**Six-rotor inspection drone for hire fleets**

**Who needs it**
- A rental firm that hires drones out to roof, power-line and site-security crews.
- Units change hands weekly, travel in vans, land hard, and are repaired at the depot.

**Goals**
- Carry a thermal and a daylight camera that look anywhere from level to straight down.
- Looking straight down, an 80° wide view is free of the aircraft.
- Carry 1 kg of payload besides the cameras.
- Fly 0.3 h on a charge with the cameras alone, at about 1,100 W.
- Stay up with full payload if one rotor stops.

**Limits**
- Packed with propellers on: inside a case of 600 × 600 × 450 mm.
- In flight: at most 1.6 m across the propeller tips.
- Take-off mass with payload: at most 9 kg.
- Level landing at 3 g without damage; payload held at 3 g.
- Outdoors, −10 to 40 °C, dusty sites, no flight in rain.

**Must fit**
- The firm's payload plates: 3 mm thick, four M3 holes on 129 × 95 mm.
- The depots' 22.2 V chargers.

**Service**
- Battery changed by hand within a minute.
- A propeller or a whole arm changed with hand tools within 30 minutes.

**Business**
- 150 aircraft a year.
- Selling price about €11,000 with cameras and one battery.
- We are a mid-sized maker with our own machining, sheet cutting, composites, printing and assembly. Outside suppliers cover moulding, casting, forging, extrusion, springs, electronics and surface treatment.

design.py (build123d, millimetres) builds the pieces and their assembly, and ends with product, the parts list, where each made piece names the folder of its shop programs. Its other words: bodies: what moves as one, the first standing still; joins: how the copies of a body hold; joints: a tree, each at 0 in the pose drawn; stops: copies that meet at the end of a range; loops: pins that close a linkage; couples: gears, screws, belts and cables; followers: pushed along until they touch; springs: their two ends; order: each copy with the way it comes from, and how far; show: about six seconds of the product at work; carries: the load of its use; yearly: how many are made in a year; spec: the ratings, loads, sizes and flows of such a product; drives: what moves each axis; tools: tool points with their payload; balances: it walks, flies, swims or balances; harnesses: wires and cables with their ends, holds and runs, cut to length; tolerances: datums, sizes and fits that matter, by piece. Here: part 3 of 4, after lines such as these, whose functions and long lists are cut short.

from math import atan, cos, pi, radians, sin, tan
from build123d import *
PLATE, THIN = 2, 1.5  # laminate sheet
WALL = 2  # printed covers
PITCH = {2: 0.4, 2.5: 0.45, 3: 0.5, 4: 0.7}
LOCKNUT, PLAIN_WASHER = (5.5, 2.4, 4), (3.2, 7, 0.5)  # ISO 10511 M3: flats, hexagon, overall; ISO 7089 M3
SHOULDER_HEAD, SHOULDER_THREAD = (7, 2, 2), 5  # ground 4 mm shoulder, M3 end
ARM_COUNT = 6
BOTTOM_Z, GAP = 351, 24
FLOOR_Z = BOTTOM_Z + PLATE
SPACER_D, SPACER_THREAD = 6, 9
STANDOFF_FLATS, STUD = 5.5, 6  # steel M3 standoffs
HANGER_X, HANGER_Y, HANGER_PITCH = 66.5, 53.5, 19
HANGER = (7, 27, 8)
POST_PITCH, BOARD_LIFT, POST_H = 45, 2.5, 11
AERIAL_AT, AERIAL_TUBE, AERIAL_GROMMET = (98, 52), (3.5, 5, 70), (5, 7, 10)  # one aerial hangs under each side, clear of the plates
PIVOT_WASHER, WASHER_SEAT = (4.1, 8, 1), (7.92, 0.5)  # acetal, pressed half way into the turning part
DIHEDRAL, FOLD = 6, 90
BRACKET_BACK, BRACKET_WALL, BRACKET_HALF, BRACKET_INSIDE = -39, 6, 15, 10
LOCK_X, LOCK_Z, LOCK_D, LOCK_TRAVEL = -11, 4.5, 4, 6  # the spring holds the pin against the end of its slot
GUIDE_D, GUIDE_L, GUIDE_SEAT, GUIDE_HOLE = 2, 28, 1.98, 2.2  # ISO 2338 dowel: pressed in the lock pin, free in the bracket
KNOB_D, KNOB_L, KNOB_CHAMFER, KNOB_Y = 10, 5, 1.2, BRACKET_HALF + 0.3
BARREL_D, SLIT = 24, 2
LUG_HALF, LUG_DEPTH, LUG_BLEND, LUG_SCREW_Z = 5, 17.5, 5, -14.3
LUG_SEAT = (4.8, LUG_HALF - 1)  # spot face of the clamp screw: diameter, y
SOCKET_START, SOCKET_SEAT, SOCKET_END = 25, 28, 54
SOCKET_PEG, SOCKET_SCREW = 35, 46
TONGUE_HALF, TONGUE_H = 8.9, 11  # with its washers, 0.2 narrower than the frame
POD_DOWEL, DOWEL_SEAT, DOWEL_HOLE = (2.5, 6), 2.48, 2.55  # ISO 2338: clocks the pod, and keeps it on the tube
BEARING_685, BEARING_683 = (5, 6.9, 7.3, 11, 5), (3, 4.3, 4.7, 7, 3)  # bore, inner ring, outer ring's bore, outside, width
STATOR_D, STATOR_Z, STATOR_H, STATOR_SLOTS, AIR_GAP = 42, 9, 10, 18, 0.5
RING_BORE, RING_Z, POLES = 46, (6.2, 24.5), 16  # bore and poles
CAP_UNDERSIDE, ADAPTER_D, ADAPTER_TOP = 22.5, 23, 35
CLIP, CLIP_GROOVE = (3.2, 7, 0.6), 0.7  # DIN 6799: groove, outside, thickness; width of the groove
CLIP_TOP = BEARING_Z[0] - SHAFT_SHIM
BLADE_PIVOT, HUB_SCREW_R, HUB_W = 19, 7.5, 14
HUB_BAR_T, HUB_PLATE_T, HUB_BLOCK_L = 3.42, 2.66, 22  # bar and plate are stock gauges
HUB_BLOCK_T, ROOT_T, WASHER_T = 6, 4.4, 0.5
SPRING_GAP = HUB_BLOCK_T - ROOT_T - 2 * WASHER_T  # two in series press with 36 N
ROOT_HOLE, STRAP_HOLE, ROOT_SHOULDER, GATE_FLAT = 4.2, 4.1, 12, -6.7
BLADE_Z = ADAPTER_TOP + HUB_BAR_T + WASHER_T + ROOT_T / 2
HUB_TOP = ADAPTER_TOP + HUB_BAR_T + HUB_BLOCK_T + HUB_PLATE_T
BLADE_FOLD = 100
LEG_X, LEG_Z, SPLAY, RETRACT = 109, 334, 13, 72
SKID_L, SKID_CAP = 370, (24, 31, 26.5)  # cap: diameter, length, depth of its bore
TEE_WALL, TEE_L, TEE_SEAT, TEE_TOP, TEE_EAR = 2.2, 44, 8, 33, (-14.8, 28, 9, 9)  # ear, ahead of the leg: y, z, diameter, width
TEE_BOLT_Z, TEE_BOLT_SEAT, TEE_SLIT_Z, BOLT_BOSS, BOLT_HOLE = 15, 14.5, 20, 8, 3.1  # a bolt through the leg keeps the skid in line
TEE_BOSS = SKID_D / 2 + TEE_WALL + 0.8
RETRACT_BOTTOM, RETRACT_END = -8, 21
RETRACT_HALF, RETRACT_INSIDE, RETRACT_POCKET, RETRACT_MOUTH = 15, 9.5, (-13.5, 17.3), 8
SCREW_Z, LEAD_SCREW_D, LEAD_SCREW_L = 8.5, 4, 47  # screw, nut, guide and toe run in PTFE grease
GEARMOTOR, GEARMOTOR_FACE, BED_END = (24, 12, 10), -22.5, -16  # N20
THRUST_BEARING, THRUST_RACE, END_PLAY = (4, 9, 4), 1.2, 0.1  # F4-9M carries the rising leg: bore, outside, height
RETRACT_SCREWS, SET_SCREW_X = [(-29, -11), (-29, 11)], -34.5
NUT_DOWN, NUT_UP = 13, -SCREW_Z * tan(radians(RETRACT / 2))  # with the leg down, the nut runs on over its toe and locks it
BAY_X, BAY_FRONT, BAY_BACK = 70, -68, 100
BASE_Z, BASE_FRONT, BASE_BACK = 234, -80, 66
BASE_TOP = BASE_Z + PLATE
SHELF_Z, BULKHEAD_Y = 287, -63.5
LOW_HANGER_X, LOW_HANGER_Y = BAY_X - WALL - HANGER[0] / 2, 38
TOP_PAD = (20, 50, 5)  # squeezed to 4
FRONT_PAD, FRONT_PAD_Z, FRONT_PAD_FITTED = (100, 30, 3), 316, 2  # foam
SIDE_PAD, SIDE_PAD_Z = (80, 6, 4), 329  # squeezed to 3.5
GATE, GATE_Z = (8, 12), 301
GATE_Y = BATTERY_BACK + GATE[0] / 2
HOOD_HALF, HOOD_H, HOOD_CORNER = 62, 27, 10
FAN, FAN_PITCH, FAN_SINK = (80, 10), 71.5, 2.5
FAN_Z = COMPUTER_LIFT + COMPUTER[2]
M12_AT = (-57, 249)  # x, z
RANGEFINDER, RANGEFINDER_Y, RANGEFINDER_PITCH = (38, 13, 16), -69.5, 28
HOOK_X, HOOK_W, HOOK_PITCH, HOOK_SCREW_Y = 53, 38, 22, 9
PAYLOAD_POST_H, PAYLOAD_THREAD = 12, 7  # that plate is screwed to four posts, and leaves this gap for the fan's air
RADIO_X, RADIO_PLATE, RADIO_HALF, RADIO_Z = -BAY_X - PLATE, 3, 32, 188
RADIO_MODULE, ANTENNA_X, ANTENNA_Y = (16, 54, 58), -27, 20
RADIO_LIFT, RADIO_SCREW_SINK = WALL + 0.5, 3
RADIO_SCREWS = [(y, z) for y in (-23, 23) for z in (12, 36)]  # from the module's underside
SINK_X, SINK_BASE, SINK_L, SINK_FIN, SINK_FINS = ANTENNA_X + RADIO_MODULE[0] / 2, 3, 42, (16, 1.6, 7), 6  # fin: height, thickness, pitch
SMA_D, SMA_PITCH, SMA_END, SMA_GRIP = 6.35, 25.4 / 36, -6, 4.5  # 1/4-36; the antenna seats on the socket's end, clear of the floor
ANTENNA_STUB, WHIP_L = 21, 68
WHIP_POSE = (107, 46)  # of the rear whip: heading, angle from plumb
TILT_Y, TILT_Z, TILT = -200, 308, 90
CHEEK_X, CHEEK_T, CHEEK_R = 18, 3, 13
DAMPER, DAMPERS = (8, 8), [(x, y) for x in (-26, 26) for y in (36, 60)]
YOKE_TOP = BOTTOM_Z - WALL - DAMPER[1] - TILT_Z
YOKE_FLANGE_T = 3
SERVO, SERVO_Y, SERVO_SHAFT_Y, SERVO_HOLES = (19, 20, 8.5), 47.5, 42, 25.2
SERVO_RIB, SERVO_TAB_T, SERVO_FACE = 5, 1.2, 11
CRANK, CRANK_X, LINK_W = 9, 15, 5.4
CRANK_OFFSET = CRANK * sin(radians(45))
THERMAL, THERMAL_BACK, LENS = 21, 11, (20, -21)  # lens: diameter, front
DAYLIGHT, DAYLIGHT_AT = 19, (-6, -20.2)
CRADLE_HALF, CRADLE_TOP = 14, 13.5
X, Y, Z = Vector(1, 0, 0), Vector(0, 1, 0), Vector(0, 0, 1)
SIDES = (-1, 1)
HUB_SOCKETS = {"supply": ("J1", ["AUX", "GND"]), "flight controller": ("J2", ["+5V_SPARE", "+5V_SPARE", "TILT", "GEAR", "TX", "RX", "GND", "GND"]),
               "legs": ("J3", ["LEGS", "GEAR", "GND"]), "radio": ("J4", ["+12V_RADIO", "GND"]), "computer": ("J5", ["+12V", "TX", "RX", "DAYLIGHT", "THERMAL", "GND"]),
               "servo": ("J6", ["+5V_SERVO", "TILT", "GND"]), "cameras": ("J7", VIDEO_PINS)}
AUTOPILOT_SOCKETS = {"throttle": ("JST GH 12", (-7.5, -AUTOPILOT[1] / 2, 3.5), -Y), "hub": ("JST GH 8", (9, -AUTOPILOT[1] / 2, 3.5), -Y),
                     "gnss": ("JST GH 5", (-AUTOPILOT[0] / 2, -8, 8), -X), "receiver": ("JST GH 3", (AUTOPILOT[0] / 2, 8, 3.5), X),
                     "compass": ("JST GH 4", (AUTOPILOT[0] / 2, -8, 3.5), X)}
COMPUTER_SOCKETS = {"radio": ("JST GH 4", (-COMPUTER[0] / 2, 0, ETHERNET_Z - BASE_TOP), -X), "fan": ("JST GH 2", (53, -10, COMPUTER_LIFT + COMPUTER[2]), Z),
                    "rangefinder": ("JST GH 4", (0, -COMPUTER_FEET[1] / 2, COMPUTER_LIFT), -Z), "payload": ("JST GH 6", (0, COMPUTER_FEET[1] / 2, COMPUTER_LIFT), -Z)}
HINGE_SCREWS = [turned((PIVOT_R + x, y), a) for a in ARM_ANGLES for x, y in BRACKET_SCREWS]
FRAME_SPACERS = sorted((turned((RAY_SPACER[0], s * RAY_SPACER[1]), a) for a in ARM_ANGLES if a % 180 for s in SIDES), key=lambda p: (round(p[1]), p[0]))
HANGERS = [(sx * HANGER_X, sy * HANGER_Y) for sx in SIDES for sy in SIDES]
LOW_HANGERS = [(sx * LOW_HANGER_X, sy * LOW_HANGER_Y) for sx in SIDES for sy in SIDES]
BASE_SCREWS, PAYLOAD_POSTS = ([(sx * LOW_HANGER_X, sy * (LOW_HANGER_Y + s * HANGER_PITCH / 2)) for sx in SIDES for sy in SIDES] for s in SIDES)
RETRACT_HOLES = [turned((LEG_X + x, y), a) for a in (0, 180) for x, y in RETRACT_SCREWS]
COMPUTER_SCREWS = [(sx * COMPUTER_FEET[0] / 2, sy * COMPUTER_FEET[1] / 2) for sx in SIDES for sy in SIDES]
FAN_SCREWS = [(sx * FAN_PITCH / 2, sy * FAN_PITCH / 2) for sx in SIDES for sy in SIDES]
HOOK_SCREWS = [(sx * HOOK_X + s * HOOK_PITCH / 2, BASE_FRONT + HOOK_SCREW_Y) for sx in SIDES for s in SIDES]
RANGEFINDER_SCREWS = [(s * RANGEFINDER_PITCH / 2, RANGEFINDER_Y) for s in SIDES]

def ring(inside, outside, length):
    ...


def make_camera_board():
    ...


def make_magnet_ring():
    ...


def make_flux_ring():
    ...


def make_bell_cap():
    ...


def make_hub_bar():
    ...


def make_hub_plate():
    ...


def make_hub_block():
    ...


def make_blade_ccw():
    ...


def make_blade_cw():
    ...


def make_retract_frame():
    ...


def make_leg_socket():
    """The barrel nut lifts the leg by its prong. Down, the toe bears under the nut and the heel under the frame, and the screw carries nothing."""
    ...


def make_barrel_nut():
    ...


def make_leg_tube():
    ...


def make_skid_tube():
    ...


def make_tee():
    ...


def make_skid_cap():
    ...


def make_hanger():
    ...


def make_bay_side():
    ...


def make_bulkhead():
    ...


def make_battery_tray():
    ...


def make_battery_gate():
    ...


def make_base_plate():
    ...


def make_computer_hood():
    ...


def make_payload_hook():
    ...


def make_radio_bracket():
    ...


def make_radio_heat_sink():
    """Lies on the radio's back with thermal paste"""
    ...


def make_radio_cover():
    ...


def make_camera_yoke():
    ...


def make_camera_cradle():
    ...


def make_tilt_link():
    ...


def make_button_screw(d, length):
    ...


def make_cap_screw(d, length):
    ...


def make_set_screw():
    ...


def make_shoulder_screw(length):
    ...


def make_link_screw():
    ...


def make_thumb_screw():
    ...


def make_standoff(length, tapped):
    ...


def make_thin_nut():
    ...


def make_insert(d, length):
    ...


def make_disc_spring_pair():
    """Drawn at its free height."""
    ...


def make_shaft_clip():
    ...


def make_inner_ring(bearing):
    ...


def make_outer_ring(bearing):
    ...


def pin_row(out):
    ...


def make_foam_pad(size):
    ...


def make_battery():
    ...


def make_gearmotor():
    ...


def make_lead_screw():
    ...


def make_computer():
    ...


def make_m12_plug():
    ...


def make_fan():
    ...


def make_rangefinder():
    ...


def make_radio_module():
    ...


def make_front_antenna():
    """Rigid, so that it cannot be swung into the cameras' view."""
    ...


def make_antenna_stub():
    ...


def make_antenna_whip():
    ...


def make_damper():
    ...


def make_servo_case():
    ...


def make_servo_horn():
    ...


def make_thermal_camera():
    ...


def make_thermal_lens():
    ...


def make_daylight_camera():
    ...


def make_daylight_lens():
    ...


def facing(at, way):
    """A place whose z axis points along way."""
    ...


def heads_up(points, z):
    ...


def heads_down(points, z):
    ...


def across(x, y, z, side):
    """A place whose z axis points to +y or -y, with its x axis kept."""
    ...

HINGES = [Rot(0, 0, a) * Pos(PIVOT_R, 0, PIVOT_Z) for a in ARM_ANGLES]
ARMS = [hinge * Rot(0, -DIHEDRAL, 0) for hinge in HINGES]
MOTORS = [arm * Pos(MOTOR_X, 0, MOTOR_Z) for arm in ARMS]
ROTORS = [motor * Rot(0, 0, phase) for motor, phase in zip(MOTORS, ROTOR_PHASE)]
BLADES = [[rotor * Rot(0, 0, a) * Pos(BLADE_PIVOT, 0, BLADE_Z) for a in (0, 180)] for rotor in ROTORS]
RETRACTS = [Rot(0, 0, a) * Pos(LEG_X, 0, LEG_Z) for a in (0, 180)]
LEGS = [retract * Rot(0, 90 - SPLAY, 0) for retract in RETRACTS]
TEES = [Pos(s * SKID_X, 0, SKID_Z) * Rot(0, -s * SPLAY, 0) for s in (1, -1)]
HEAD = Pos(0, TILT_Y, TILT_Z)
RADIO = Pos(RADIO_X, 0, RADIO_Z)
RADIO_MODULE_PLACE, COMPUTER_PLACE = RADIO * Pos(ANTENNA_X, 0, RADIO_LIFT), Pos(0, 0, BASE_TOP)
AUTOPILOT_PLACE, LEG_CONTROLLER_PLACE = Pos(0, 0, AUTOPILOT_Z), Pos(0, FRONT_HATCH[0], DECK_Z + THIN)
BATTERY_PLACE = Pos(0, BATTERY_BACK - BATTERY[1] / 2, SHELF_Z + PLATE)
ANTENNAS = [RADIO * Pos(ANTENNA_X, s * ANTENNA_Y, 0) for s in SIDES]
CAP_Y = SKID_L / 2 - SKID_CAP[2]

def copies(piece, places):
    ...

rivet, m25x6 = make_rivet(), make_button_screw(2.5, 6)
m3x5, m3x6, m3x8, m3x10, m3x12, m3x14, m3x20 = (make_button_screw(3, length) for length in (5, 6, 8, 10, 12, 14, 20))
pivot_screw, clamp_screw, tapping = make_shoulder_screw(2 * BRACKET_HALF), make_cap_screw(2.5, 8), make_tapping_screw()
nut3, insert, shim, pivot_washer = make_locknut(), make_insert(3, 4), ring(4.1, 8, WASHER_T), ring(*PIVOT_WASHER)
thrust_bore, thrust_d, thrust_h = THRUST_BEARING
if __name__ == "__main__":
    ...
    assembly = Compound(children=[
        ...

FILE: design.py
        *copies(make_shaft_clip(), [r * Pos(0, 0, CLIP_TOP - CLIP[2]) for r in ROTORS]),  # Shaft clip
        *copies(make_bell_cap(), ROTORS),  # Bell cap
        *copies(make_flux_ring(), [r * Pos(0, 0, RING_Z[0]) for r in ROTORS]),  # Flux ring
        *copies(make_magnet_ring(), [r * Pos(0, 0, STATOR_Z - 0.5) for r in ROTORS]),  # Rotor magnet ring
        *copies(make_hub_bar(), [r * Pos(0, 0, ADAPTER_TOP) for r in ROTORS]),  # Hub bar
        *copies(make_hub_block(), [r * Pos(0, 0, ADAPTER_TOP + HUB_BAR_T) for r in ROTORS]),  # Hub block
        *copies(make_hub_plate(), [r * Pos(0, 0, HUB_TOP - HUB_PLATE_T) for r in ROTORS]),  # Hub plate
        *copies(m3x20, [r * Pos(s * HUB_SCREW_R, 0, HUB_TOP) for r in ROTORS for s in SIDES]),  # Hub screw
        *copies(make_blade_ccw(), [b for pair in BLADES[0::2] for b in pair]),  # Propeller blade CCW
        *copies(make_blade_cw(), [b for pair in BLADES[1::2] for b in pair]),  # Propeller blade CW
        *copies(shim, [b * Pos(0, 0, z) for pair in BLADES for z in (-ROOT_T / 2 - WASHER_T, ROOT_T / 2) for b in pair]),  # Friction washer
        *copies(make_disc_spring_pair(), [b * Pos(0, 0, (ROOT_T + SPRING_GAP) / 2 + WASHER_T) for pair in BLADES for b in pair]),  # Disc spring pair
        *copies(make_shoulder_screw(ROOT_SHOULDER), [b * Pos(0, 0, HUB_TOP - ROOT_SHOULDER - BLADE_Z) for pair in BLADES for b in pair]),  # Root screw
        *copies(nut3, [b * facing((0, 0, ADAPTER_TOP - BLADE_Z), -Z) for pair in BLADES for b in pair]),  # Root nut

        *copies(make_retract_frame(), RETRACTS),  # Retract frame
        *copies(m3x8, heads_up(RETRACT_HOLES, FLOOR_Z)),  # Retract screw
        *copies(make_gearmotor(), [r * Pos(GEARMOTOR_FACE, 0, SCREW_Z) for r in RETRACTS]),  # Retract gearmotor
        *copies(make_lead_screw(), [r * Pos(GEARMOTOR_FACE, 0, SCREW_Z) for r in RETRACTS]),  # Lead screw
        *copies(make_set_screw(), [r * across(SET_SCREW_X, GEARMOTOR[1] / 2 + 8, SCREW_Z, 1) for r in RETRACTS]),  # Gearmotor set screw
        *copies(shim, [r * facing((RETRACT_END, 0, SCREW_Z), X) for r in RETRACTS]),  # Thrust washer
        *copies(ring(thrust_bore + 0.2, thrust_d, thrust_h - THRUST_RACE), [r * facing((BED_END, 0, SCREW_Z), -X) for r in RETRACTS]),  # Thrust bearing housing ring
        *copies(ring(thrust_bore + 0.02, thrust_d - 0.2, THRUST_RACE), [r * facing((BED_END - thrust_h, 0, SCREW_Z), X) for r in RETRACTS]),  # Thrust bearing shaft ring
        *copies(make_thin_nut(), [r * facing((BED_END - thrust_h, 0, SCREW_Z), -X) for r in RETRACTS]),  # Thrust collar
        *copies(make_thin_nut(), [r * facing((RETRACT_END + WASHER_T + END_PLAY, 0, SCREW_Z), X) for r in RETRACTS]),  # Thrust nut
        *copies(make_barrel_nut(), [r * across(NUT_DOWN, 0, SCREW_Z, 1) for r in RETRACTS]),  # Barrel nut
        *copies(pivot_screw, [r * across(0, -RETRACT_HALF, 0, 1) for r in RETRACTS]),  # Leg pivot bolt
        *copies(nut3, [r * across(0, -RETRACT_HALF, 0, -1) for r in RETRACTS]),  # Leg pivot nut
        *copies(pivot_washer, [leg * across(0, s * (TONGUE_HALF - WASHER_SEAT[1]), 0, s) for leg in LEGS for s in SIDES]),  # Leg pivot washer
        *copies(make_leg_socket(), LEGS),  # Leg socket
        *copies(clamp_screw, [leg * across(SOCKET_SCREW, LUG_SEAT[1], LUG_SCREW_Z, 1) for leg in LEGS]),  # Socket clamp screw
        *copies(rivet, [leg * across(SOCKET_PEG, s * BARREL_D / 2, 0, s) for leg in LEGS for s in SIDES]),  # Socket rivet
        *copies(make_leg_tube(), [leg * Pos(SOCKET_SEAT, 0, 0) for leg in LEGS]),  # Leg tube
        *copies(make_tee(), TEES),  # Tee
        *copies(make_cap_screw(3, 16), [t * facing((-TEE_EAR[3] / 2 - PLAIN_WASHER[2], *TEE_EAR[:2]), -X) for t in TEES]),  # Tee clamp screw
        *copies(ring(*PLAIN_WASHER), [t * facing((-TEE_EAR[3] / 2, *TEE_EAR[:2]), -X) for t in TEES]),  # Tee clamp washer
        *copies(nut3, [t * Rot(0, 0, 90) * across(TEE_EAR[0], -TEE_EAR[3] / 2, TEE_EAR[1], -1) for t in TEES]),  # Tee clamp nut
        *copies(make_button_screw(3, 35), [t * across(0, -TEE_BOLT_SEAT, TEE_BOLT_Z, -1) for t in TEES]),  # Tee bolt
        *copies(nut3, [t * across(0, TEE_BOLT_SEAT, TEE_BOLT_Z, 1) for t in TEES]),  # Tee nut
        *copies(make_skid_tube(), [t * Rot(0, 0, 90) * Pos(-SKID_L / 2, 0, 0) for t in TEES]),  # Skid tube
        *copies(make_button_screw(3, 25), [t * facing((TEE_BOSS, 0, 0), X) for t in TEES]),  # Skid bolt
        *copies(nut3, [t * facing((-TEE_BOSS, 0, 0), -X) for t in TEES]),  # Skid nut
        *copies(make_skid_cap(), [t * across(0, -CAP_Y, 0, -1) for t in TEES]),  # Front skid cap
        *copies(make_skid_cap(), [t * across(0, CAP_Y, 0, 1) for t in TEES]),  # Rear skid cap

        *copies(make_hanger(), heads_up(HANGERS, BOTTOM_Z - HANGER[2] / 2) + heads_up(LOW_HANGERS, BASE_TOP + HANGER[2] / 2)),  # Hanger
        *copies(make_bay_side(), [Plane.YZ.offset(x).location for x in (-BAY_X - PLATE, BAY_X)]),  # Bay side
        *copies(m3x8, [facing((sx * (BAY_X + PLATE), sy * HANGER_Y, BOTTOM_Z - HANGER[2] / 2), sx * X) for sx in SIDES for sy in SIDES]),  # Bay screw
        Plane((0, BULKHEAD_Y, 0), x_dir=Z, z_dir=Y).location * make_bulkhead(),  # Bulkhead-1
        Pos(0, 0, SHELF_Z) * Rot(0, 0, 90) * make_battery_tray(),  # Battery tray-1
        across(0, BULKHEAD_Y + PLATE, FRONT_PAD_Z, 1) * make_foam_pad(FRONT_PAD),  # Front battery pad-1
        *copies(make_foam_pad(SIDE_PAD), [Plane((s * BAY_X, 0, SIDE_PAD_Z), x_dir=Y, z_dir=-s * X).location for s in SIDES]),  # Side battery pad
        Pos(0, 0, BOTTOM_Z - TOP_PAD[2]) * make_foam_pad(TOP_PAD),  # Top battery pad-1
        BATTERY_PLACE * make_battery(),  # Battery-1
        Pos(0, GATE_Y, GATE_Z) * make_battery_gate(),  # Battery gate-1
        *copies(insert, [facing((s * BAY_X, GATE_Y, GATE_Z), s * X) for s in SIDES]),  # Gate insert
        *copies(make_thumb_screw(), [facing((s * (BAY_X + PLATE), GATE_Y, GATE_Z), s * X) for s in SIDES]),  # Thumb screw
        Pos(0, 0, BASE_Z) * make_base_plate(),  # Base plate-1
        *copies(m3x8, heads_down(BASE_SCREWS, BASE_Z)),  # Base screw
        *copies(make_standoff(PAYLOAD_POST_H, PAYLOAD_THREAD), heads_down(PAYLOAD_POSTS, BASE_Z)),  # Payload post
        COMPUTER_PLACE * make_computer(),  # Mission computer-1
        Pos(0, 0, BASE_TOP + FAN_Z) * make_fan(),  # Computer fan-1
        *copies(m3x12, heads_up(FAN_SCREWS, BASE_TOP + FAN_Z + FAN[1] - FAN_SINK)),  # Fan screw
        *copies(m3x6, heads_down(COMPUTER_SCREWS, BASE_Z)),  # Computer screw
        Pos(0, 0, BASE_TOP) * make_computer_hood(),  # Computer hood-1
        *copies(m3x10, [facing((BAY_X + PLATE, s * LOW_HANGER_Y, BASE_TOP + HANGER[2] / 2), X) for s in SIDES]),  # Hood screw
        Pos(M12_AT[0], -HOOD_HALF, M12_AT[1]) * make_m12_plug(),  # Computer plug-1
        Pos(0, RANGEFINDER_Y, BASE_Z) * Rot(180, 0, 0) * make_rangefinder(),  # Rangefinder-1

        *copies(make_payload_hook(), [Pos(s * HOOK_X, BASE_FRONT, BASE_Z) for s in SIDES]),  # Payload hook
        *copies(insert, heads_up(HOOK_SCREWS, BASE_Z)),  # Hook insert
        *copies(m3x6, heads_up(HOOK_SCREWS + RANGEFINDER_SCREWS, BASE_TOP)),  # Ledge screw
        RADIO * make_radio_bracket(),  # Radio bracket-1
        *copies(m3x12, [facing((RADIO_X - RADIO_PLATE, s * LOW_HANGER_Y, BASE_TOP + HANGER[2] / 2), -X) for s in SIDES]),  # Radio bracket screw
        *copies(insert, [RADIO * facing((SINK_X + SINK_BASE, y, RADIO_LIFT + z), -X) for y, z in RADIO_SCREWS]),  # Radio insert
        RADIO * Pos(SINK_X, 0, RADIO_LIFT) * make_radio_heat_sink(),  # Radio heat sink-1
        RADIO_MODULE_PLACE * make_radio_module(),  # Radio module-1
        *copies(m3x20, [RADIO_MODULE_PLACE * facing((RADIO_SCREW_SINK - RADIO_MODULE[0] / 2, y, z), -X) for y, z in RADIO_SCREWS]),  # Radio screw
        RADIO * make_radio_cover(),  # Radio cover-1
        *copies(tapping, [RADIO * across(-8, s * RADIO_HALF, 5, s) for s in SIDES]),  # Radio cover screw
        ANTENNAS[0] * make_front_antenna(),  # Front antenna-1
        ANTENNAS[1] * make_antenna_stub(),  # Antenna stub-1
        ANTENNAS[1] * Pos(0, 0, -ANTENNA_STUB) * Rot(0, 0, WHIP_POSE[0]) * Rot(0, -WHIP_POSE[1], 0) * make_antenna_whip(),  # Antenna whip-1

        *copies(make_damper(), [HEAD * place for place in heads_up(DAMPERS, YOKE_TOP)]),  # Damper
        *copies(m3x5, [HEAD * place for place in heads_up(DAMPERS, BOTTOM_Z - TILT_Z)]),  # Upper damper screw
        *copies(m3x6, [HEAD * place for place in heads_down(DAMPERS, YOKE_TOP - YOKE_FLANGE_T)]),  # Lower damper screw
        HEAD * make_camera_yoke(),  # Camera yoke-1
        *copies(make_outer_ring(BEARING_683), [HEAD * facing((s * CHEEK_X, 0, 0), s * X) for s in SIDES]),  # Tilt bearing outer ring
        *copies(make_inner_ring(BEARING_683), [HEAD * facing((s * CHEEK_X, 0, 0), s * X) for s in SIDES]),  # Tilt bearing inner ring
        *copies(ring(3.1, 4.3, 0.3), [HEAD * facing((s * (CHEEK_X + CHEEK_T), 0, 0), s * X) for s in SIDES]),  # Tilt shim
        *copies(m3x8, [HEAD * facing((s * (CHEEK_X + CHEEK_T + 0.3), 0, 0), s * X) for s in SIDES]),  # Tilt screw
        HEAD * make_camera_cradle(),  # Camera cradle-1
        *copies(insert, [HEAD * facing((s * CHEEK_X, 0, 0), s * X) for s in SIDES]),  # Cradle insert
        HEAD * facing((CRANK_X, CRANK_OFFSET, CRANK_OFFSET), X) * make_insert(2, 3),  # Crank insert-1
        HEAD * make_thermal_camera(),  # Thermal camera-1
        HEAD * across(0, LENS[1] + 2, 0, -1) * make_thermal_lens(),  # Thermal lens-1
        *copies(make_cap_screw(2, 6), [HEAD * across(s * 8, THERMAL_BACK + WALL, -4, 1) for s in SIDES]),  # Thermal camera screw
        HEAD * Pos(0, *DAYLIGHT_AT) * make_daylight_camera(),  # Daylight camera-1
        HEAD * across(0, DAYLIGHT_AT[0] - 7, DAYLIGHT_AT[1], -1) * make_daylight_lens(),  # Daylight lens-1
        *copies(make_cap_screw(2, 8), [HEAD * facing((s * CRADLE_HALF, *DAYLIGHT_AT), s * X) for s in SIDES]),  # Daylight camera screw
        HEAD * Pos(0, 1, CRADLE_TOP) * make_camera_board(),  # Camera board-1
        HEAD * make_servo_case(),  # Tilt servo-1
        HEAD * Pos(0, SERVO_SHAFT_Y, 0) * make_servo_horn(),  # Servo horn-1
        *copies(tapping, [HEAD * facing((SERVO_RIB + SERVO_TAB_T, SERVO_Y + s * SERVO_HOLES / 2, 0), X) for s in SIDES]),  # Servo screw
        HEAD * Plane((CRANK_X + 0.15, SERVO_SHAFT_Y / 2 + CRANK_OFFSET, CRANK_OFFSET), x_dir=Y, z_dir=X).location * make_tilt_link(),  # Tilt link-1
        *copies(make_link_screw(), [HEAD * facing((CRANK_X, y + CRANK_OFFSET, CRANK_OFFSET), X) for y in (0, SERVO_SHAFT_Y)]),  # Link screw
    ])


# ======== Materials and parts

LAMINATE = "G10 laminate"
ALLOY, HARD_ALLOY, NYLON = "aluminium 6061-T6", "aluminium 7075-T6", "PA12"
CARBON, BLACK, GRAPHITE, RED, PALE = "#343436 plastic", "#1b1b1e paint", "#2a2d33 plastic", "#d8231f paint", "#8ea4b0 plastic"
BLACK_ANODISED, RED_ANODISED = "black anodised", "red anodised"

MADE = {
    (LAMINATE, CARBON): ["Bottom plate", "Top plate", "Avionics deck", "Pod side", "Motor plate", "Bay side", "Bulkhead",
                             "Battery tray", "Base plate", "Tilt link"],
    (LAMINATE, "#808183 plastic"): ["Nose lid"],
    (HARD_ALLOY, BLACK_ANODISED): ["Hinge bracket", "Root sleeve", "Leg socket", "Hub bar", "Hub plate"],
    (ALLOY, BLACK_ANODISED): ["Frame spacer", "Clamp half", "Pod floor", "Motor base", "Bell cap", "Retract frame", "Hanger"],
    (ALLOY, RED_ANODISED): ["Cup washer", "Lock knob", "Pod spacer"],
    (ALLOY, "aluminium"): ["Hub block", "Bearing spacer"],
    ("aluminium 6063-T6", BLACK_ANODISED): ["Radio heat sink"],
    ("alloy steel 42CrMo4", "nickel"): ["Lock pin"],
    ("stainless steel 420", "stainless steel"): ["Motor shaft"],
    ("stainless steel 304", "stainless steel"): ["Lock spring"],
    ("mild steel S235", BLACK): ["Flux ring"],
    ("phosphor bronze", "bronze"): ["Barrel nut"],
    ("PET", "black plastic"): ["Board insulator"],
    ("PA6-GF30", "#303033 plastic"): ["Propeller blade CCW", "Propeller blade CW"],
    (NYLON, GRAPHITE): ["Side cover", "Rear cover", "Top cover", "Antenna puck", "Nose housing", "Tee", "Battery gate", "Computer hood", "Radio bracket", "Radio cover"],
    ("FR4", "green plastic"): ["Power board", "Regulator board", "Camera board"],
    (NYLON, PALE): ["Payload hook", "Camera yoke", "Camera cradle"],
}
STANDARD = {  # every thread in metal that has no locknut is set with medium thread lock
    "ISO7380 M2.5x6": ["Lower hinge screw", "Upper hinge screw", "Pod screw", "Pod side screw", "Floor screw"],
    "ISO7380 M2.5x20": ["Pod bolt"],
    "ISO7380 M3x5": ["Upper damper screw"],
    "ISO7380 M3x6": ["Lid screw", "Deck screw", "Motor screw", "Computer screw", "Ledge screw", "Lower damper screw"],
    "ISO7380 M3x8": ["Lower spacer screw", "Upper spacer screw", "Cup washer screw", "Retract screw", "Bay screw", "Base screw", "Tilt screw"],
    "ISO7380 M3x10": ["Nose screw", "Hood screw"],
    "ISO7380 M3x12": ["Post screw", "Radio bracket screw", "Fan screw"],
    "ISO7380 M3x14": ["Top cover screw"],
    "ISO7380 M3x20": ["Hub screw", "Radio screw"],
    "ISO7380 M3x25": ["Skid bolt"],
    "ISO7380 M3x35": ["Tee bolt"],
    "ISO4762 M2x6": ["Thermal camera screw"],
    "ISO4762 M2x8": ["Daylight camera screw"],
    "ISO4762 M2.5x8": ["Sleeve clamp screw", "Socket clamp screw"],
    "ISO4762 M3x16": ["Tee clamp screw"],
    "ISO4026 M3x8": ["Gearmotor set screw"],
    "TAPPING 2.2x6.5": ["Puck screw", "Regulator screw", "Radio cover screw", "Servo screw"],
    "ISO10511 M3": ["Root nut", "Arm pivot nut", "Leg pivot nut", "Tee clamp nut", "Tee nut", "Skid nut", "Inlet nut"],
    "ISO7089 M3": ["Tee clamp washer"],
    f"ISO2338 {GUIDE_D}x{GUIDE_L}": ["Guide pin"],
    f"ISO2338 {POD_DOWEL[0]}x{POD_DOWEL[1]}": ["Pod dowel"],
    "ISO4035 M4": ["Thrust collar", "Thrust nut"],
    "RIVET 2.5x3": ["Sleeve rivet", "Socket rivet"],  # blind rivets, set from outside
    "CLINCH M3": ["Press nut"],  # broaching nuts for laminates
    "INSERT M3x4": ["Nose insert", "Gate insert", "Hook insert", "Cradle insert", "Radio insert"],
    "INSERT M2x3": ["Crank insert"],
    f"DIN6799 {CLIP[0]}": ["Shaft clip"],
    "BEARING 685": ["Motor bearing outer ring", "Motor bearing inner ring"],  # balls and shields are left out
    "BEARING 683": ["Tilt bearing outer ring", "Tilt bearing inner ring"],
}
BLACKENED = ["Upper hinge screw", "Upper spacer screw", "Top cover screw", "Nose screw", "Lid screw", "Sleeve clamp screw", "Socket clamp screw", "Hub screw",
             "Root nut", "Ledge screw", "Tee clamp screw", "Tee clamp washer", "Tee clamp nut", "Tee bolt", "Tee nut", "Skid bolt", "Skid nut", "Thrust nut"]


def unit(name, material, finish, grams, *threads):
    return {"bought": name, "material": material, "finish": finish, "grams": grams, **({"threads": list(threads)} if threads else {})}


def thread(d, start, way, length, male=False, pitch=None):
    return {"male": male, "d": d, "pitch": pitch or PITCH[d], "from": list(start), "to": list(Vector(start) + way * length)}


STATOR_NAME = "wound stator 42 x 10 of a sensorless brushless motor, 18 slots, 340 rpm/V, 22.2 V 30 A"
GEARMOTOR_NAME = "N20 gearmotor 12 V 150:1 with M4 lead screw shaft and suppression capacitor"
SERVO_NAME = "sub-micro servo 5 V 0.2 N m with potentiometer and horn"
THERMAL_NAME, DAYLIGHT_NAME = "thermal camera core 21 mm with lens, 3.3 V 0.5 W", "daylight camera 19 mm with lens, 5 V 0.6 W"
ANTENNA_NAME = "2.4 GHz SMA whip antenna with knuckle"
THRUST_NAME = "miniature thrust ball bearing F4-9M, 4 x 9 x 4, greased"
PIVOT_SHIM = unit("acetal thrust washer 4 x 8 x 1", "acetal (POM)", "black plastic", 0.05)
STUD_END = thread(3, (0, 0, 0), -Z, STUD, True)
SHOULDER_END = thread(3, (0, 0, 0), -Z, SHOULDER_THREAD, True)
PIVOT_SCREW = unit("low-head shoulder screw 4 x 30, M3, class 12.9, yellow zinc", "alloy steel 42CrMo4", "brass", 3.7, SHOULDER_END)
UNITS = {
    "Arm tube": unit("roll-wrapped carbon tube 21 x 19, cut to length and cross-drilled for an arm", "carbon fibre", CARBON, 24.6),
    "Leg tube": unit("roll-wrapped carbon tube 21 x 19, cut to length and cross-drilled for a leg", "carbon fibre", CARBON, 28.6),
    "Skid tube": unit("roll-wrapped carbon tube 13 x 11, cut to length and cross-drilled", "carbon fibre", CARBON, 21.6),
    "Stud spacer": unit("steel hexagon standoff M3 x 24, male-female", "steel", "zinc steel", 4.8, STUD_END, thread(3, (0, 0, GAP), -Z, SPACER_THREAD)),
    "Payload post": unit("steel hexagon standoff M3 x 12, male-female", "steel", "blackened steel", 2.4, STUD_END, thread(3, (0, 0, PAYLOAD_POST_H), -Z, PAYLOAD_THREAD)),
    "Arm pivot washer": PIVOT_SHIM, "Leg pivot washer": PIVOT_SHIM,
    "Friction washer": unit("acetal thrust washer 4 x 8 x 0.5", "acetal (POM)", "black plastic", 0.03),
    "Arm pivot bolt": PIVOT_SCREW, "Leg pivot bolt": PIVOT_SCREW,
    "Root screw": unit("low-head shoulder screw 4 x 12, M3, class 12.9", "alloy steel 42CrMo4", "blackened steel", 1.9, SHOULDER_END),
    "Disc spring pair": {**unit("two disc springs DIN 2093 C 8 x 4.2 x 0.2 in series", "spring steel", "blackened steel", 0.12), "flexible": True},
    "Thrust washer": unit("PTFE-faced steel thrust washer 4 x 8 x 0.5", "steel", "steel", 0.13),
    "Thrust bearing housing ring": unit(THRUST_NAME, "stainless steel 420", "stainless steel", 0.7),  # drawn as one with its balls and cage
    "Thrust bearing shaft ring": unit(THRUST_NAME, "stainless steel 420", "stainless steel", 0.4),
    "Shaft shim": unit("shim ring 5 x 7 x 0.3", "stainless steel 304", "stainless steel", 0.04),
    "Front battery pad": unit("adhesive foam pad 100 x 30 x 3", "foam", "black rubber", 1.2),
    "Top battery pad": unit("adhesive pad of soft polyurethane foam 50 x 20 x 5, faced with PTFE film", "foam", "black rubber", 1),
    "Side battery pad": unit("adhesive strip of soft polyurethane foam 80 x 6 x 4, faced with PTFE film", "foam", "black rubber", 0.4),
    "Tilt shim": unit("shim ring 3 x 4.3 x 0.3", "stainless steel 304", "stainless steel", 0.02),
    "Board spacer": unit("nylon spacer 3.2 x 6 x 2.5", "PA6", "black plastic", 0.07),
    "Deck post": unit("aluminium standoff M3 x 11", "aluminium", "aluminium", 0.65, thread(3, (0, 0, 0), Z, POST_H)),
    "Thumb screw": unit("knurled thumb screw DIN 464 M3 x 6", "stainless steel 303", "blackened steel", 3.5, thread(3, (0, 0, 0), -Z, 6, True)),
    "Link screw": unit("low-head shoulder screw 3 x 1.8, M2", "stainless steel 303", "stainless steel", 0.3, thread(2, (0, 0, 0), -Z, 3, True)),
    "Grommet": unit("rubber grommet 11 x 14 x 2", "rubber EPDM", "black rubber", 0.6),
    "Hinge grommet": unit("rubber sleeve grommet 8 x 10 x 6", "rubber EPDM", "black rubber", 0.3),  # drawn as squeezed in its seat
    "Aerial grommet": unit("rubber grommet 5 x 7 x 2", "rubber EPDM", "black rubber", 0.2),  # drawn as stretched on its tube
    "Aerial tube": unit("nylon guide tube 5 x 3.5 x 70", "PA6", "black plastic", 0.8),
    "Damper": unit("rubber bobbin mount 8 x 8, M3 both ends", "rubber CR", "black rubber", 1.2, thread(3, (0, 0, 0), Z, 3.6), thread(3, (0, 0, DAMPER[1]), -Z, 3.6)),
    "Stator core": unit(STATOR_NAME, "electrical steel M270-35A", "steel", 67),
    "Stator winding": unit(STATOR_NAME, "copper", "copper", 35),
    "Rotor magnet ring": unit("neodymium N42SH rotor magnet ring 43 x 46 x 11, 16 poles", "neodymium", "nickel", 16),
    "Speed controller": unit("brushless speed controller 6S 40 A, limited to 29 A, potted, with heat spreader and bullet sockets", "aluminium", BLACK, 14),
    "Retract gearmotor": unit(GEARMOTOR_NAME, "steel", "steel", 10),
    "Lead screw": unit(GEARMOTOR_NAME, "stainless steel 303", "stainless steel", 3, thread(4, (0.4, 0, 0), X, LEAD_SCREW_L - 0.4, True)),
    "Leg controller": unit("retract controller 10 to 26 V, two 12 V outputs with current cut-off", "ABS", "#3d4450 plastic", 13),
    "Flight controller": unit("flight controller with gyroscopes, accelerometers, barometer and two supply inputs that back each other up, 5 V 2.5 W", "ABS", GRAPHITE, 39),
    "Damping pad": unit("adhesive damping foam pad 34 x 50 x 1.5", "foam", "grey rubber", 0.6),
    "Receiver": unit("radio control receiver, 16 channels, two diversity aerials, 5 V 0.3 W", "ABS", GRAPHITE, 5),
    "GNSS module": unit("GNSS receiver with patch antenna, 5 V 0.3 W", "ceramic", "#c9b79c plastic", 14),
    "Compass": unit("three-axis magnetometer module, I2C, 5 V 0.05 W", "ABS", GRAPHITE, 2),
    "Battery": unit("lithium-ion battery pack 6S4P 22.2 V 18 Ah 180 A, with protection, pre-charge, thermistor, SB50 socket and pull strap", "ABS", "#202022 plastic", 1900),
    "Mission computer": unit("embedded video computer with heat sink, 12 V 10 W", "aluminium", BLACK, 170, *(thread(3, (x, y, 0), Z, 6) for x, y in COMPUTER_SCREWS),
                             *(thread(3, (x, y, FAN_Z), -Z, 6) for x, y in FAN_SCREWS),
                             thread(12, (M12_AT[0], -HOOD_HALF, M12_AT[1] - BASE_TOP), -Y, 6, True, 1)),
    "Computer fan": unit("slim fan 80 x 10, 12 V 1 W", "PBT-GF30", "black plastic", 32),  # impeller and frame are drawn as one
    "Computer plug": unit("M12 angled plug, 8 pins", "PA6", "black plastic", 9, thread(12, (0, -0.5, 0), -Y, 5.5, False, 1)),
    "Rangefinder": unit("downward laser rangefinder, 5 V 0.4 W", "ABS", "black plastic", 9, *(thread(3, (x, 0, 0), Z, 5) for x, _ in RANGEFINDER_SCREWS)),
    "Radio module": unit("2.4 GHz data and video radio, 12 V 5 W", "aluminium", "aluminium", 62,
                         *(thread(SMA_D, (0, s * ANTENNA_Y, 0), -Z, RADIO_LIFT - SMA_END, True, SMA_PITCH) for s in SIDES)),
    "Antenna stub": unit(ANTENNA_NAME, "ASA", GRAPHITE, 5, thread(SMA_D, (0, 0, SMA_END + SMA_GRIP), -Z, SMA_GRIP, False, SMA_PITCH)),
    "Antenna whip": unit(ANTENNA_NAME, "ASA", GRAPHITE, 3),  # its stiff knuckle is left as set
    "Front antenna": unit("2.4 GHz SMA whip antenna, rigid and straight", "ASA", GRAPHITE, 8, thread(SMA_D, (0, 0, SMA_END + SMA_GRIP), -Z, SMA_GRIP, False, SMA_PITCH)),
    "Tilt servo": unit(SERVO_NAME, "aluminium", BLACK, 7.5),
    "Servo horn": unit(SERVO_NAME, "aluminium", "aluminium", 0.8, thread(2, (CRANK_X, CRANK_OFFSET, CRANK_OFFSET), -X, 3)),
    "Thermal camera": unit(THERMAL_NAME, "aluminium", BLACK, 20, *(thread(2, (s * 8, THERMAL_BACK, -4), -Y, 5) for s in SIDES)),
    "Thermal lens": unit(THERMAL_NAME, "germanium", "#3fa877 plastic", 2),
    "Daylight camera": unit(DAYLIGHT_NAME, "ASA", "#f08a12 plastic", 5, *(thread(2, (s * DAYLIGHT / 2, 0, 0), -s * X, 4.5) for s in SIDES)),
    "Daylight lens": unit(DAYLIGHT_NAME, "aluminium", "#17151f plastic", 3),
}
PIECES = {
    **{name: {"folder": name.lower().replace(" ", "_"), "material": material, "finish": finish} for (material, finish), names in MADE.items() for name in names},
    "Front skid cap": {"folder": "skid_cap", "material": "rubber EPDM", "finish": "#2c2d31 rubber"},
    "Rear skid cap": {"folder": "skid_cap", "material": "rubber EPDM", "finish": "#e0301a rubber"},
    **{name: {"bought": size} for size, names in STANDARD.items() for name in names},
    **UNITS,
}
for name in BLACKENED:
    PIECES[name]["finish"] = "blackened steel"
PIECES["Cup washer screw"]["finish"] = RED
PIECES["Sleeve rivet"]["finish"] = PIECES["Pod bolt"]["finish"] = PIECES["Pod side screw"]["finish"] = "zinc steel"
PIECES["Lock pin"]["threads"] = [thread(3, (0, 0, s * (KNOB_Y + 1.3)), s * Z, KNOB_L - 1.8, True) for s in SIDES]
PIECES["Lock knob"]["threads"] = [thread(3, (0, 0, 0), Z, KNOB_L)]


# ======== Bodies, joints and order of assembly

def of(name, k=0, each=1):
    """The copies of a piece that belong to set k, with so many in each set."""
    return [f"{name}-{k * each + i + 1}" for i in range(each)]


def every(name, count):
    return of(name, 0, count)


def at(place, x=0, y=0, z=0):
    return [round(v, 3) for v in (place * Pos(x, y, z)).position]


def way(place, direction):
    return [round(v, 6) for v in (place * Pos(direction)).position - place.position]


def put(names, direction=None, travel=30, place=Location()):
    step = {"put": [names] if isinstance(names, str) else names}
    return {**step, "from": way(place, direction), "travel": travel} if direction is not None else step


def group(name, *steps):
    return {"group": name, "steps": list(steps)}


bodies, joins, joints, stops, springs, loops, couples, followers, drives = {"frame": ["Bottom plate-1"]}, [], [], [], [], [], [], [], []
hinge_steps, arm_steps, propeller_steps, retract_steps, leg_steps = [], [], [], [], []

for k, (hinge, arm, motor, rotor) in enumerate(zip(HINGES, ARMS, MOTORS, ROTORS)):
    n = k + 1
    bracket, sleeve, tube, pin, base, cap, shaft, core = (
        f"{name}-{n}" for name in ("Hinge bracket", "Root sleeve", "Arm tube", "Lock pin", "Motor base", "Bell cap", "Motor shaft", "Stator core"))
    outer_rings, inner_rings = of("Motor bearing outer ring", k, 2), of("Motor bearing inner ring", k, 2)
    clamps, pod_sides, pod_screws = of("Clamp half", k, 4), of("Pod side", k, 2), of("Pod screw", k, 4)
    pod_bolts, side_screws, floor_screws = (of(name, k, 4) for name in ("Pod bolt", "Pod side screw", "Floor screw"))
    dowels, pivot_washers = of("Pod dowel", k, 2), of("Arm pivot washer", k, 2)
    blades, washers = of("Propeller blade CW" if k % 2 else "Propeller blade CCW", k // 2, 2), of("Friction washer", k, 4)

    bodies[f"lock {n}"] = [pin, f"Guide pin-{n}", *of("Lock knob", k, 2)]
    bodies[f"arm {n}"] = [sleeve, tube, base, core, *outer_rings, *clamps, *pod_sides, *pod_screws, *of("Sleeve rivet", k, 2), *of("Pod spacer", k, 2),
                          *pod_bolts, *side_screws, *floor_screws, *dowels, *pivot_washers, *of("Motor screw", k, 4),
                          *(f"{name}-{n}" for name in ("Sleeve clamp screw", "Motor plate", "Pod floor", "Speed controller", "Stator winding"))]
    bodies[f"rotor {n}"] = [cap, shaft, *inner_rings, *washers, *(copy for name in ("Hub screw", "Root screw", "Root nut", "Disc spring pair") for copy in of(name, k, 2)),
                            *(f"{name}-{n}" for name in ("Bearing spacer", "Shaft shim", "Shaft clip", "Flux ring", "Rotor magnet ring", "Hub bar", "Hub block", "Hub plate"))]
    joins += [[f"Guide pin-{n}", pin, "press"], [f"Hinge grommet-{n}", bracket, "press"], *([washer, sleeve, "press"] for washer in pivot_washers),
              [sleeve, tube, "clamp"], *([half, tube, "clamp"] for half in clamps), *([dowel, half, "press"] for dowel, half in zip(dowels, clamps[1::2])),
              *([f"Motor plate-{n}", plate, "glue"] for plate in pod_sides),  # epoxy in the tabs' slots
              [f"Speed controller-{n}", f"Pod floor-{n}", "glue"],  # heat-conducting tape
              [core, base, "glue"], [shaft, cap, "press"], [f"Shaft clip-{n}", shaft, "snap"],
              [f"Flux ring-{n}", cap, "glue"], [f"Rotor magnet ring-{n}", f"Flux ring-{n}", "glue"], *([race, base, "press"] for race in outer_rings),
              *([race, shaft, "press"] for race in inner_rings)]  # the shaft is a light push fit in the inner rings
    joints += [
        {"name": f"lock {n}", "type": "slide", "on": "frame", "moves": f"lock {n}", "at": at(hinge, LOCK_X, 0, LOCK_Z), "axis": way(hinge, -X), "range": [0, LOCK_TRAVEL]},
        {"name": f"arm fold {n}", "type": "hinge", "on": "frame", "moves": f"arm {n}", "at": at(hinge), "axis": way(hinge, Y), "range": [0, FOLD],
         "after": {f"lock {n}": LOCK_TRAVEL}, "holds_by": [pin, sleeve]},  # locked when spread; folded, it hangs on its stop
        {"name": f"rotor {n}", "type": "hinge", "on": f"arm {n}", "moves": f"rotor {n}", "at": at(motor, z=STATOR_Z), "axis": way(motor, Z)}]
    stops += [{"joint": f"arm fold {n}", "at": end, "between": [sleeve, bracket]} for end in (0, FOLD)]
    stops += [{"joint": f"lock {n}", "at": end, "between": [pin, bracket]} for end in (0, LOCK_TRAVEL)]
    springs += [{"copy": f"Lock spring-{n}", "from": ["frame", at(hinge, BRACKET_BACK + BRACKET_WALL, 0, LOCK_Z)], "to": [f"lock {n}", at(hinge, LOCK_X - LOCK_D / 2, 0, LOCK_Z)]}]
    drives += [{"joint": f"rotor {n}", "by": [core, f"Rotor magnet ring-{n}"], "rated": 0.5, "peak": 0.8, "speed": 7550 * 6}]  # unloaded; the propeller takes the peak at 5,400 rpm and 34 N
    for side, name, place, washer in zip("ab", blades, BLADES[k], washers[2:]):
        bodies[f"blade {n}{side}"] = [name]
        joints += [{"name": f"blade fold {n}{side}", "type": "hinge", "on": f"rotor {n}", "moves": f"blade {n}{side}", "at": at(place), "axis": way(place, Z),
                    "range": [-BLADE_FOLD, BLADE_FOLD], "holds_by": [washer, name]}]  # the disc springs press them together

    hinge_steps += [
        group(f"hinge {n}", put(bracket), put(f"Hinge grommet-{n}", -X, 10, hinge), put(pin, Y, 45, hinge), put(f"Lock spring-{n}", Z, 15), put(f"Guide pin-{n}", -X, 35, hinge),
              *(put(knob, s * Y, 10, hinge) for s, knob in zip(SIDES, of("Lock knob", k, 2)))),
        put(f"@hinge {n}", Z)]
    arm_steps += [
        group(f"arm {n}",
              put(pod_sides[0]), put(of("Pod spacer", k, 2), Y, 30, arm), put(pod_screws[:2], -Y, 10, arm),
              group(f"motor {n}",
                    put(base), put([outer_rings[0], inner_rings[0]], -Z, 15, arm), put(f"Bearing spacer-{n}", Z, 20, arm), put([outer_rings[1], inner_rings[1]], Z, 15, arm),
                    put([core, f"Stator winding-{n}"], Z, 25, arm),
                    # each bell is spun and balanced to G6.3, with epoxy putty inside the ring
                    group(f"bell {n}", put(cap), put(shaft, Z, 40, arm), put(f"Flux ring-{n}", -Z, 30, arm), put(f"Rotor magnet ring-{n}", -Z, 25, arm)),
                    # a hollow anvil in the clip's well backs the lower inner ring, and through the spacer the upper one
                    put(f"@bell {n}", Z, 30, arm), put(f"Shaft shim-{n}", -Z, 10, arm), {"put": [f"Shaft clip-{n}"], "path": [way(rotor, -5.6 * X), way(rotor, -10 * Z)]},
                    put(f"Motor plate-{n}", -Z, 10, arm), put(of("Motor screw", k, 4), -Z, 10, arm)),
              put(f"@motor {n}", Y, 60, arm),
              *(group(f"clamp {n}{side}", put(half), put(dowel, s * Y, 10, arm)) for side, s, half, dowel in zip("ab", SIDES, clamps[1::2], dowels)),
              put(clamps[0], Y, 45, arm), put(f"@clamp {n}a", Y, 45, arm), put(side_screws[:2], -Y, 10, arm), put(tube, Y, 45, arm),
              put(clamps[2], Y, 30, arm), put(f"@clamp {n}b", Y, 30, arm), put(pod_sides[1], Y, 20, arm),
              put(pod_screws[2:] + side_screws[2:], Y, 20, arm), put(pod_bolts[2:], Y, 35, arm), put(pod_bolts[:2], -Y, 35, arm),
              put(sleeve, -X, 30, arm), *(put(peg, s * Y, 20, arm) for s, peg in zip(SIDES, of("Sleeve rivet", k, 2))), put(f"Sleeve clamp screw-{n}", Y, 30, arm),
              *(put(washer, s * Y, 20, arm) for s, washer in zip(SIDES, pivot_washers))),
        put(f"@arm {n}", X, 30, hinge), put(f"Arm pivot bolt-{n}", Y, 40, hinge), put(f"Arm pivot nut-{n}", -Y, 10, hinge),
        group(f"controller {n}", put(f"Pod floor-{n}"), put(f"Speed controller-{n}", Z, 10, arm)),
        put(f"@controller {n}", -Z, 20, arm), put(floor_screws[:2], -Y, 20, arm), put(floor_screws[2:], Y, 20, arm)]
    # The propeller is stacked upside down on its root screws. Its blades are paired by moment, and it is balanced on a mandrel to 1.5 g mm
    propeller_steps += [
        group(f"propeller {n}", put(f"Hub plate-{n}"), put(of("Root screw", k, 2), Z, 25, arm),
              *(put(layer, -Z, 25, arm) for layer in (of("Disc spring pair", k, 2), washers[2:], blades, washers[:2], f"Hub block-{n}", f"Hub bar-{n}", of("Root nut", k, 2)))),
        put(f"@propeller {n}", Z, 30, arm), put(of("Hub screw", k, 2), Z, 25, arm)]

LEG_NAMES = ("right", "left")
SCREW_TRAVEL = int(360 * (NUT_DOWN - NUT_UP) / PITCH[LEAD_SCREW_D])
for k, (side, retract, leg, tee) in enumerate(zip(LEG_NAMES, RETRACTS, LEGS, TEES)):
    n = k + 1
    frame, socket, tube, skid, nut, screw, gearmotor = (
        f"{name}-{n}" for name in ("Retract frame", "Leg socket", "Leg tube", "Skid tube", "Barrel nut", "Lead screw", "Retract gearmotor"))
    caps, pivot_washers = [f"Front skid cap-{n}", f"Rear skid cap-{n}"], of("Leg pivot washer", k, 2)
    collar, end_nut, bearing = f"Thrust collar-{n}", f"Thrust nut-{n}", [f"Thrust bearing shaft ring-{n}", f"Thrust bearing housing ring-{n}"]
    bodies[f"{side} gear"] = [socket, tube, skid, *caps, *pivot_washers, *of("Socket rivet", k, 2), *(f"{name}-{n}" for name in (
        "Socket clamp screw", "Tee", "Tee clamp screw", "Tee clamp washer", "Tee clamp nut", "Tee bolt", "Tee nut", "Skid bolt", "Skid nut"))]
    bodies[f"{side} nut"] = [nut]
    bodies[f"{side} screw"] = [screw, collar, end_nut, bearing[0]]
    joins += [[socket, tube, "clamp"], [f"Tee-{n}", tube, "clamp"], *([end, skid, "press"] for end in caps), *([washer, socket, "press"] for washer in pivot_washers),
              [collar, screw, "glue"], [end_nut, screw, "glue"]]  # set for end play, and locked with high-strength compound
    joints += [
        {"name": f"{side} retract", "type": "hinge", "on": "frame", "moves": f"{side} gear", "at": at(retract), "axis": way(retract, -Y), "range": [0, RETRACT], "lifted": True},
        {"name": f"{side} nut", "type": "slide", "on": "frame", "moves": f"{side} nut", "at": at(retract, NUT_DOWN, 0, SCREW_Z), "axis": way(retract, -X), "range": [0, NUT_DOWN - NUT_UP]},
        {"name": f"{side} screw", "type": "hinge", "on": "frame", "moves": f"{side} screw", "at": at(retract, GEARMOTOR_FACE, 0, SCREW_Z), "axis": way(retract, X),
         "range": [0, SCREW_TRAVEL], "lifted": True}]
    stops += [{"joint": f"{side} retract", "at": 0, "between": [socket, frame]}]
    followers += [{"joint": f"{side} retract", "between": [socket, nut], "pushed": True}]
    couples += [{"follows": f"{side} nut", "drive": f"{side} screw", "ratio": PITCH[LEAD_SCREW_D] / 360, "between": [nut, screw]}]
    drives += [{"joint": f"{side} screw", "by": [gearmotor, screw], "rated": 0.05, "peak": 0.17, "speed": 200 * 6}]
    leg_steps += [
        group(f"{side} leg",
              put(tube), put(f"Tee-{n}", -Z, 35, tee), put(f"Tee bolt-{n}", -Y, 45), put(f"Tee nut-{n}", Y, 15),
              put(f"Tee clamp washer-{n}", -X, 15, tee), put(f"Tee clamp screw-{n}", -X, 30, tee), put(f"Tee clamp nut-{n}", X, 25, tee), put(skid, Y, 220),
              put(f"Skid bolt-{n}", X, 35, tee), put(f"Skid nut-{n}", -X, 10, tee), *(put(end, s * Y) for s, end in zip(SIDES, caps))),
        put(f"@{side} leg", X, 35, leg), *(put(peg, s * Y, 10, leg) for s, peg in zip(SIDES, of("Socket rivet", k, 2))), put(f"Socket clamp screw-{n}", Y, 20, leg)]
    retract_steps += [
        group(f"{side} retract",
              put(socket), *(put(washer, s * Y, 10, retract) for s, washer in zip(SIDES, pivot_washers)), put(frame, Z, 30),
              put(f"Leg pivot bolt-{n}", Y, 40, retract), put(f"Leg pivot nut-{n}", -Y, 10, retract), put(nut, Y, 35, retract),
              group(f"{side} drive", put([gearmotor, screw]), put(collar, X, 50, retract), put(bearing, X, 50, retract)),
              put(f"@{side} drive", -X, 70, retract), put(f"Thrust washer-{n}", X, 10, retract), put(end_nut, X, 10, retract),
              put(f"Gearmotor set screw-{n}", Y, 12, retract)),
        put(f"@{side} retract", -Z, 10), put(of("Retract screw", k, 2), Z)]

# The yoke gives a little on its rubber mounts, and counts with the frame
bodies["camera"] = ["Camera cradle-1", "Crank insert-1", "Thermal camera-1", "Thermal lens-1", "Daylight camera-1", "Daylight lens-1", "Camera board-1", "Link screw-1",
                    *(copy for name in ("Cradle insert", "Tilt bearing inner ring", "Tilt shim", "Tilt screw", "Thermal camera screw", "Daylight camera screw") for copy in every(name, 2))]
bodies["tilt horn"] = ["Servo horn-1", "Link screw-2"]
bodies["tilt link"] = ["Tilt link-1"]
joints += [
    {"name": "camera tilt", "type": "hinge", "on": "frame", "moves": "camera", "at": at(HEAD), "axis": [1, 0, 0], "range": [0, TILT]},
    {"name": "tilt horn", "type": "hinge", "on": "frame", "moves": "tilt horn", "at": at(HEAD, SERVO_FACE, SERVO_SHAFT_Y), "axis": [1, 0, 0]},
    {"name": "tilt link", "type": "hinge", "on": "camera", "moves": "tilt link", "at": at(HEAD, CRANK_X + 1, CRANK_OFFSET, CRANK_OFFSET), "axis": [1, 0, 0]}]
loops += [{"between": ["tilt link", "tilt horn"], "at": at(HEAD, CRANK_X + 1, SERVO_SHAFT_Y + CRANK_OFFSET, CRANK_OFFSET), "axis": [1, 0, 0]}]
drives += [{"joint": "camera tilt", "by": ["Tilt servo-1", "Servo horn-1"], "rated": 0.08, "peak": 0.2, "speed": 90}]  # 1:1 through the parallel link

joins += [
    *([copy, "Top plate-1", "press"] for copy in every("Press nut", ARM_COUNT)),
    # the knurled inserts are melted in with a hot tip
    *([copy, "Nose housing-1", "press"] for copy in every("Nose insert", 3)),
    *([copy, "Battery gate-1", "press"] for copy in every("Gate insert", 2)),
    *([copy, "Radio bracket-1", "press"] for copy in every("Radio insert", 4)),
    *([copy, f"Payload hook-{k + 1}", "press"] for k in range(2) for copy in of("Hook insert", k, 2)),
    *([copy, "Camera cradle-1", "press"] for copy in (*every("Cradle insert", 2), "Crank insert-1")),
    *([copy, "Camera yoke-1", "glue"] for copy in every("Tilt bearing outer ring", 2)),
    *([f"Aerial tube-{n}", f"Aerial grommet-{n}", "glue"] for n in (1, 2)),
    # light units, foil and pads are stuck down with adhesive tape
    ["Damping pad-1", "Avionics deck-1", "glue"], ["Flight controller-1", "Damping pad-1", "glue"], ["Leg controller-1", "Avionics deck-1", "glue"],
    ["Receiver-1", "Bottom plate-1", "glue"], ["GNSS module-1", "Top cover-1", "glue"], ["Camera board-1", "Camera cradle-1", "glue"],
    ["Board insulator-1", "Bottom plate-1", "glue"], ["Top battery pad-1", "Bottom plate-1", "glue"], ["Compass-1", "Nose housing-1", "glue"],
    ["Front battery pad-1", "Bulkhead-1", "glue"], *([f"Side battery pad-{n}", f"Bay side-{n}", "glue"] for n in (1, 2)),
]


def from_both_sides(name, axis=X, travel=15):
    return [put(copy, s * axis, travel) for s, copy in zip(SIDES, every(name, 2))]


order = [
    put("Bottom plate-1"), put("Grommet-1", Z, 10), *hinge_steps, put(every("Lower hinge screw", len(HINGE_SCREWS)), -Z, 10),
    put(every("Frame spacer", len(FRAME_SPACERS)), Z), put(every("Lower spacer screw", 6), -Z, 10),
    put("Board insulator-1", Z), put(every("Board spacer", 6), Z), put("Power board-1", Z), put(every("Post screw", 6), -Z, 15),
    put(every("Deck post", 4), Z), put(every("Inlet nut", 2), Z),
    *retract_steps, put(of("Hanger", 0, 4), -Z, 15), put(every("Stud spacer", 12), Z, 35),
    *arm_steps,
    group("nose", put("Nose housing-1"), put(every("Nose insert", 3), Z, 10), put(every("Damper", 4), -Z, 10), put(every("Upper damper screw", 4), Z, 40),
          put("Regulator board-1", Z), put(every("Regulator screw", 4), Z, 35), put("Compass-1", Z)),
    put("@nose", -Y, 60), put(of("Nose screw", 0, 2), -Z, 15),
    put(every("Aerial grommet", 2), Z, 10), put("Receiver-1", Z), put(every("Aerial tube", 2), -Z, AERIAL_TUBE[2]),  # slid up over the aerials
    put("Avionics deck-1", Z), put(every("Deck screw", 4), Z), put("Damping pad-1", Z), put("Flight controller-1", Z), put("Leg controller-1", Z),
    put([*every("Side cover", 4), "Rear cover-1"], Z),
    put("Top battery pad-1", -Z, 10), put("Bay side-1", -X, 3), put(of("Bay screw", 0, 2), -X, 10), put("Bulkhead-1", X, 10), put("Battery tray-1", X, 10),
    put("Bay side-2", X, 3), put(of("Bay screw", 1, 2), X, 10), put("Front battery pad-1", Y, 10), *from_both_sides("Side battery pad", -X, 10),
    group("computer", put("Base plate-1"), put(of("Hanger", 1, 4), Z), put(every("Base screw", 4), -Z, 10), put(every("Payload post", 4), -Z, 10),
          put("Mission computer-1", Z), put("Computer fan-1", Z), put(every("Fan screw", 4), Z, 15), put(every("Computer screw", 4), -Z, 10), put("Rangefinder-1", -Z),
          *(step for k in range(2) for step in (group(f"hook {k + 1}", put(f"Payload hook-{k + 1}"), put(of("Hook insert", k, 2), Z, 10)), put(f"@hook {k + 1}", -Z))),
          put(every("Ledge screw", 6), Z, 35), put("Computer hood-1", Z, 35)),
    put("@computer", -Z, 35), put(every("Hood screw", 2), X, 15), put("Computer plug-1", -Y, 15),
    group("radio", put("Radio bracket-1"), put(every("Radio insert", 4), -X), put("Radio heat sink-1", -X, 45), put("Radio module-1", Z, 80),
          put(every("Radio screw", 4), -X), put("Front antenna-1", -Z, 15), put(["Antenna stub-1", "Antenna whip-1"], -Z, 15)),
    put("@radio", -X, 20), put(every("Radio bracket screw", 2), -X, 15), put("Radio cover-1", -X, 45), *from_both_sides("Radio cover screw", Y),
    *leg_steps,
    group("camera head",
          put("Camera yoke-1"), *(put([f"Tilt bearing outer ring-{n}", f"Tilt bearing inner ring-{n}"], s * X, 15) for n, s in enumerate(SIDES, 1)),
          group("cameras", put("Camera cradle-1"), *from_both_sides("Cradle insert"), put("Crank insert-1", X, 10),
                put(["Thermal camera-1", "Thermal lens-1"], -Y, 35), put(every("Thermal camera screw", 2), Y, 10),
                put(["Daylight camera-1", "Daylight lens-1"], -Y), *from_both_sides("Daylight camera screw"), put("Camera board-1", Z, 10),
                put("Tilt link-1", X, 10), put("Link screw-1", X, 10), put(["Tilt servo-1", "Servo horn-1"], -X, 35), put("Link screw-2", X, 10)),
          put("@cameras", -Z, 35), *from_both_sides("Tilt shim"), *from_both_sides("Tilt screw", X, 20), put(every("Servo screw", 2), X, 35)),
    put("@camera head", -Z, 15), put(every("Lower damper screw", 4), -Z, 15),
    group("top plate", put("Top plate-1"), put(every("Press nut", ARM_COUNT), -Z, 10)),
    put("@top plate", Z), put(every("Upper hinge screw", len(HINGE_SCREWS)), Z, 15), put(every("Upper spacer screw", 10), Z, 15),
    put(every("Cup washer", 8), Z, 15), put(every("Cup washer screw", 8), Z, 15),
    put("Nose lid-1", Z, 15), put([*of("Nose screw", 1, 2), *every("Lid screw", 3)], Z, 15),
    group("top cover", put("Top cover-1"), put("GNSS module-1", Z, 10), put("Antenna puck-1", Z, 15), put(every("Puck screw", 2), -Z, 20)),
    put("@top cover", Z, 15), put(every("Top cover screw", ARM_COUNT), Z),
    *propeller_steps,
    put("Battery-1", Y, 160),
    group("gate", put("Battery gate-1"), *from_both_sides("Gate insert")), put("@gate", Y, 20), *from_both_sides("Thumb screw", X, 10),
]


# ======== Wiring
# Rail       Source                                 Takes, and its fuse
# 22.2 V     battery, one SB50 lead, power board    50 A in hover; the flight controller holds it to 83 A, and to 120 A in bursts or with a rotor stopped
# 5 V main   converter on the power board           flight controller with GNSS, compass and receiver 0.6 A (1.5 A), and nothing else
# 22.2 V aux power board, 3 A fuse                  regulator board; leg controller 0.2 A, 0.8 A with both motors stalled (1 A)
# 12 V 3 A   regulator board                        computer and fan 0.9 A (1.5 A), radio 0.4 A (1 A)
# 5 V 3 A    regulator board                        servo 0.35 A, cameras 0.3 A (each 0.5 A, resettable), the flight controller's second input (1.5 A)
# 3.3 V      camera board                           thermal core 0.15 A
# Unit            Driver or input                                  Harness
# rotor motors    a speed controller in each pod, limited to 29 A  Arm n, Phases n; throttle through Throttle
# leg motors      leg controller, which stops them by current      Legs, Right retract, Left retract
# tilt servo      pulses of the flight controller                  Hub, Servo
# cameras         video inputs of the computer                     Thermal, Daylight, Cameras, Bay
# radio           Ethernet port of the computer                    Ethernet, Bay
# GNSS, receiver  serial ports of the flight controller            GNSS, Receiver, Left aerial, Right aerial
# compass         I2C port of the flight controller                Compass
# fan, range      ports of the computer                            Fan, Rangefinder
# payload         5 V and serial port under the computer           its own lead
# A radio command stops the rotors; the battery plug cuts everything off.
# The lacquer that guards the boards against damp is left out

POWER_BOARD, HUB_BOARD, HEAD_BOARD = "Power board-1", "Regulator board-1", "Camera board-1"


def on_board(board, ref, **more):
    return {"board": board, "ref": ref, **more}


def on_hub(name, **more):
    return on_board(HUB_BOARD, HUB_SOCKETS[name][0], **more)


def on_unit(copy, place, socket, **more):
    by, mouth, out = socket
    return {"on": copy, "by": by, "at": at(place, *mouth), "out": way(place, out), "row": way(place, pin_row(out)), **more}


def on_autopilot(name, **more):
    return on_unit("Flight controller-1", AUTOPILOT_PLACE, AUTOPILOT_SOCKETS[name], **more)

def on_computer(name, **more):
    return on_unit("Mission computer-1", COMPUTER_PLACE, COMPUTER_SOCKETS[name], **more)


def tie(copy, point, along):
    return {"tie": copy, "at": list(point), "along": list(along)}


def wire_colour(net):
    """Supply red, return and phases black, signals white; a leg motor has one red and one black."""
    return "black" if net in ("GND", "U", "V", "W", "LEG_B") else "red" if net[0] == "+" or net in ("AUX", "LEGS", "LEG_A") else "white"


def cores(start, end, nets, gauge, amps):
    """Silicone wires, pin to pin."""
    return [[net, f"{start}.{pin}", f"{end}.{pin}", f"AWG{gauge} silicone {wire_colour(net)}", 0.01 if wire_colour(net) == "white" else amps / nets.count(net)]
            for pin, net in enumerate(nets, 1)]


def lead(name, after, start, end, nets, gauge, amps, via, cover=None, **holds):
    """A harness with two ends."""
    run = ["a", *via, "b"]
    return {"name": name, "after": after, "ends": {"a": start, "b": end}, "holds": holds, "runs": [{"via": run, "cover": cover} if cover else run],
            "wires": cores("a", "b", nets, gauge, amps)}


harnesses = []
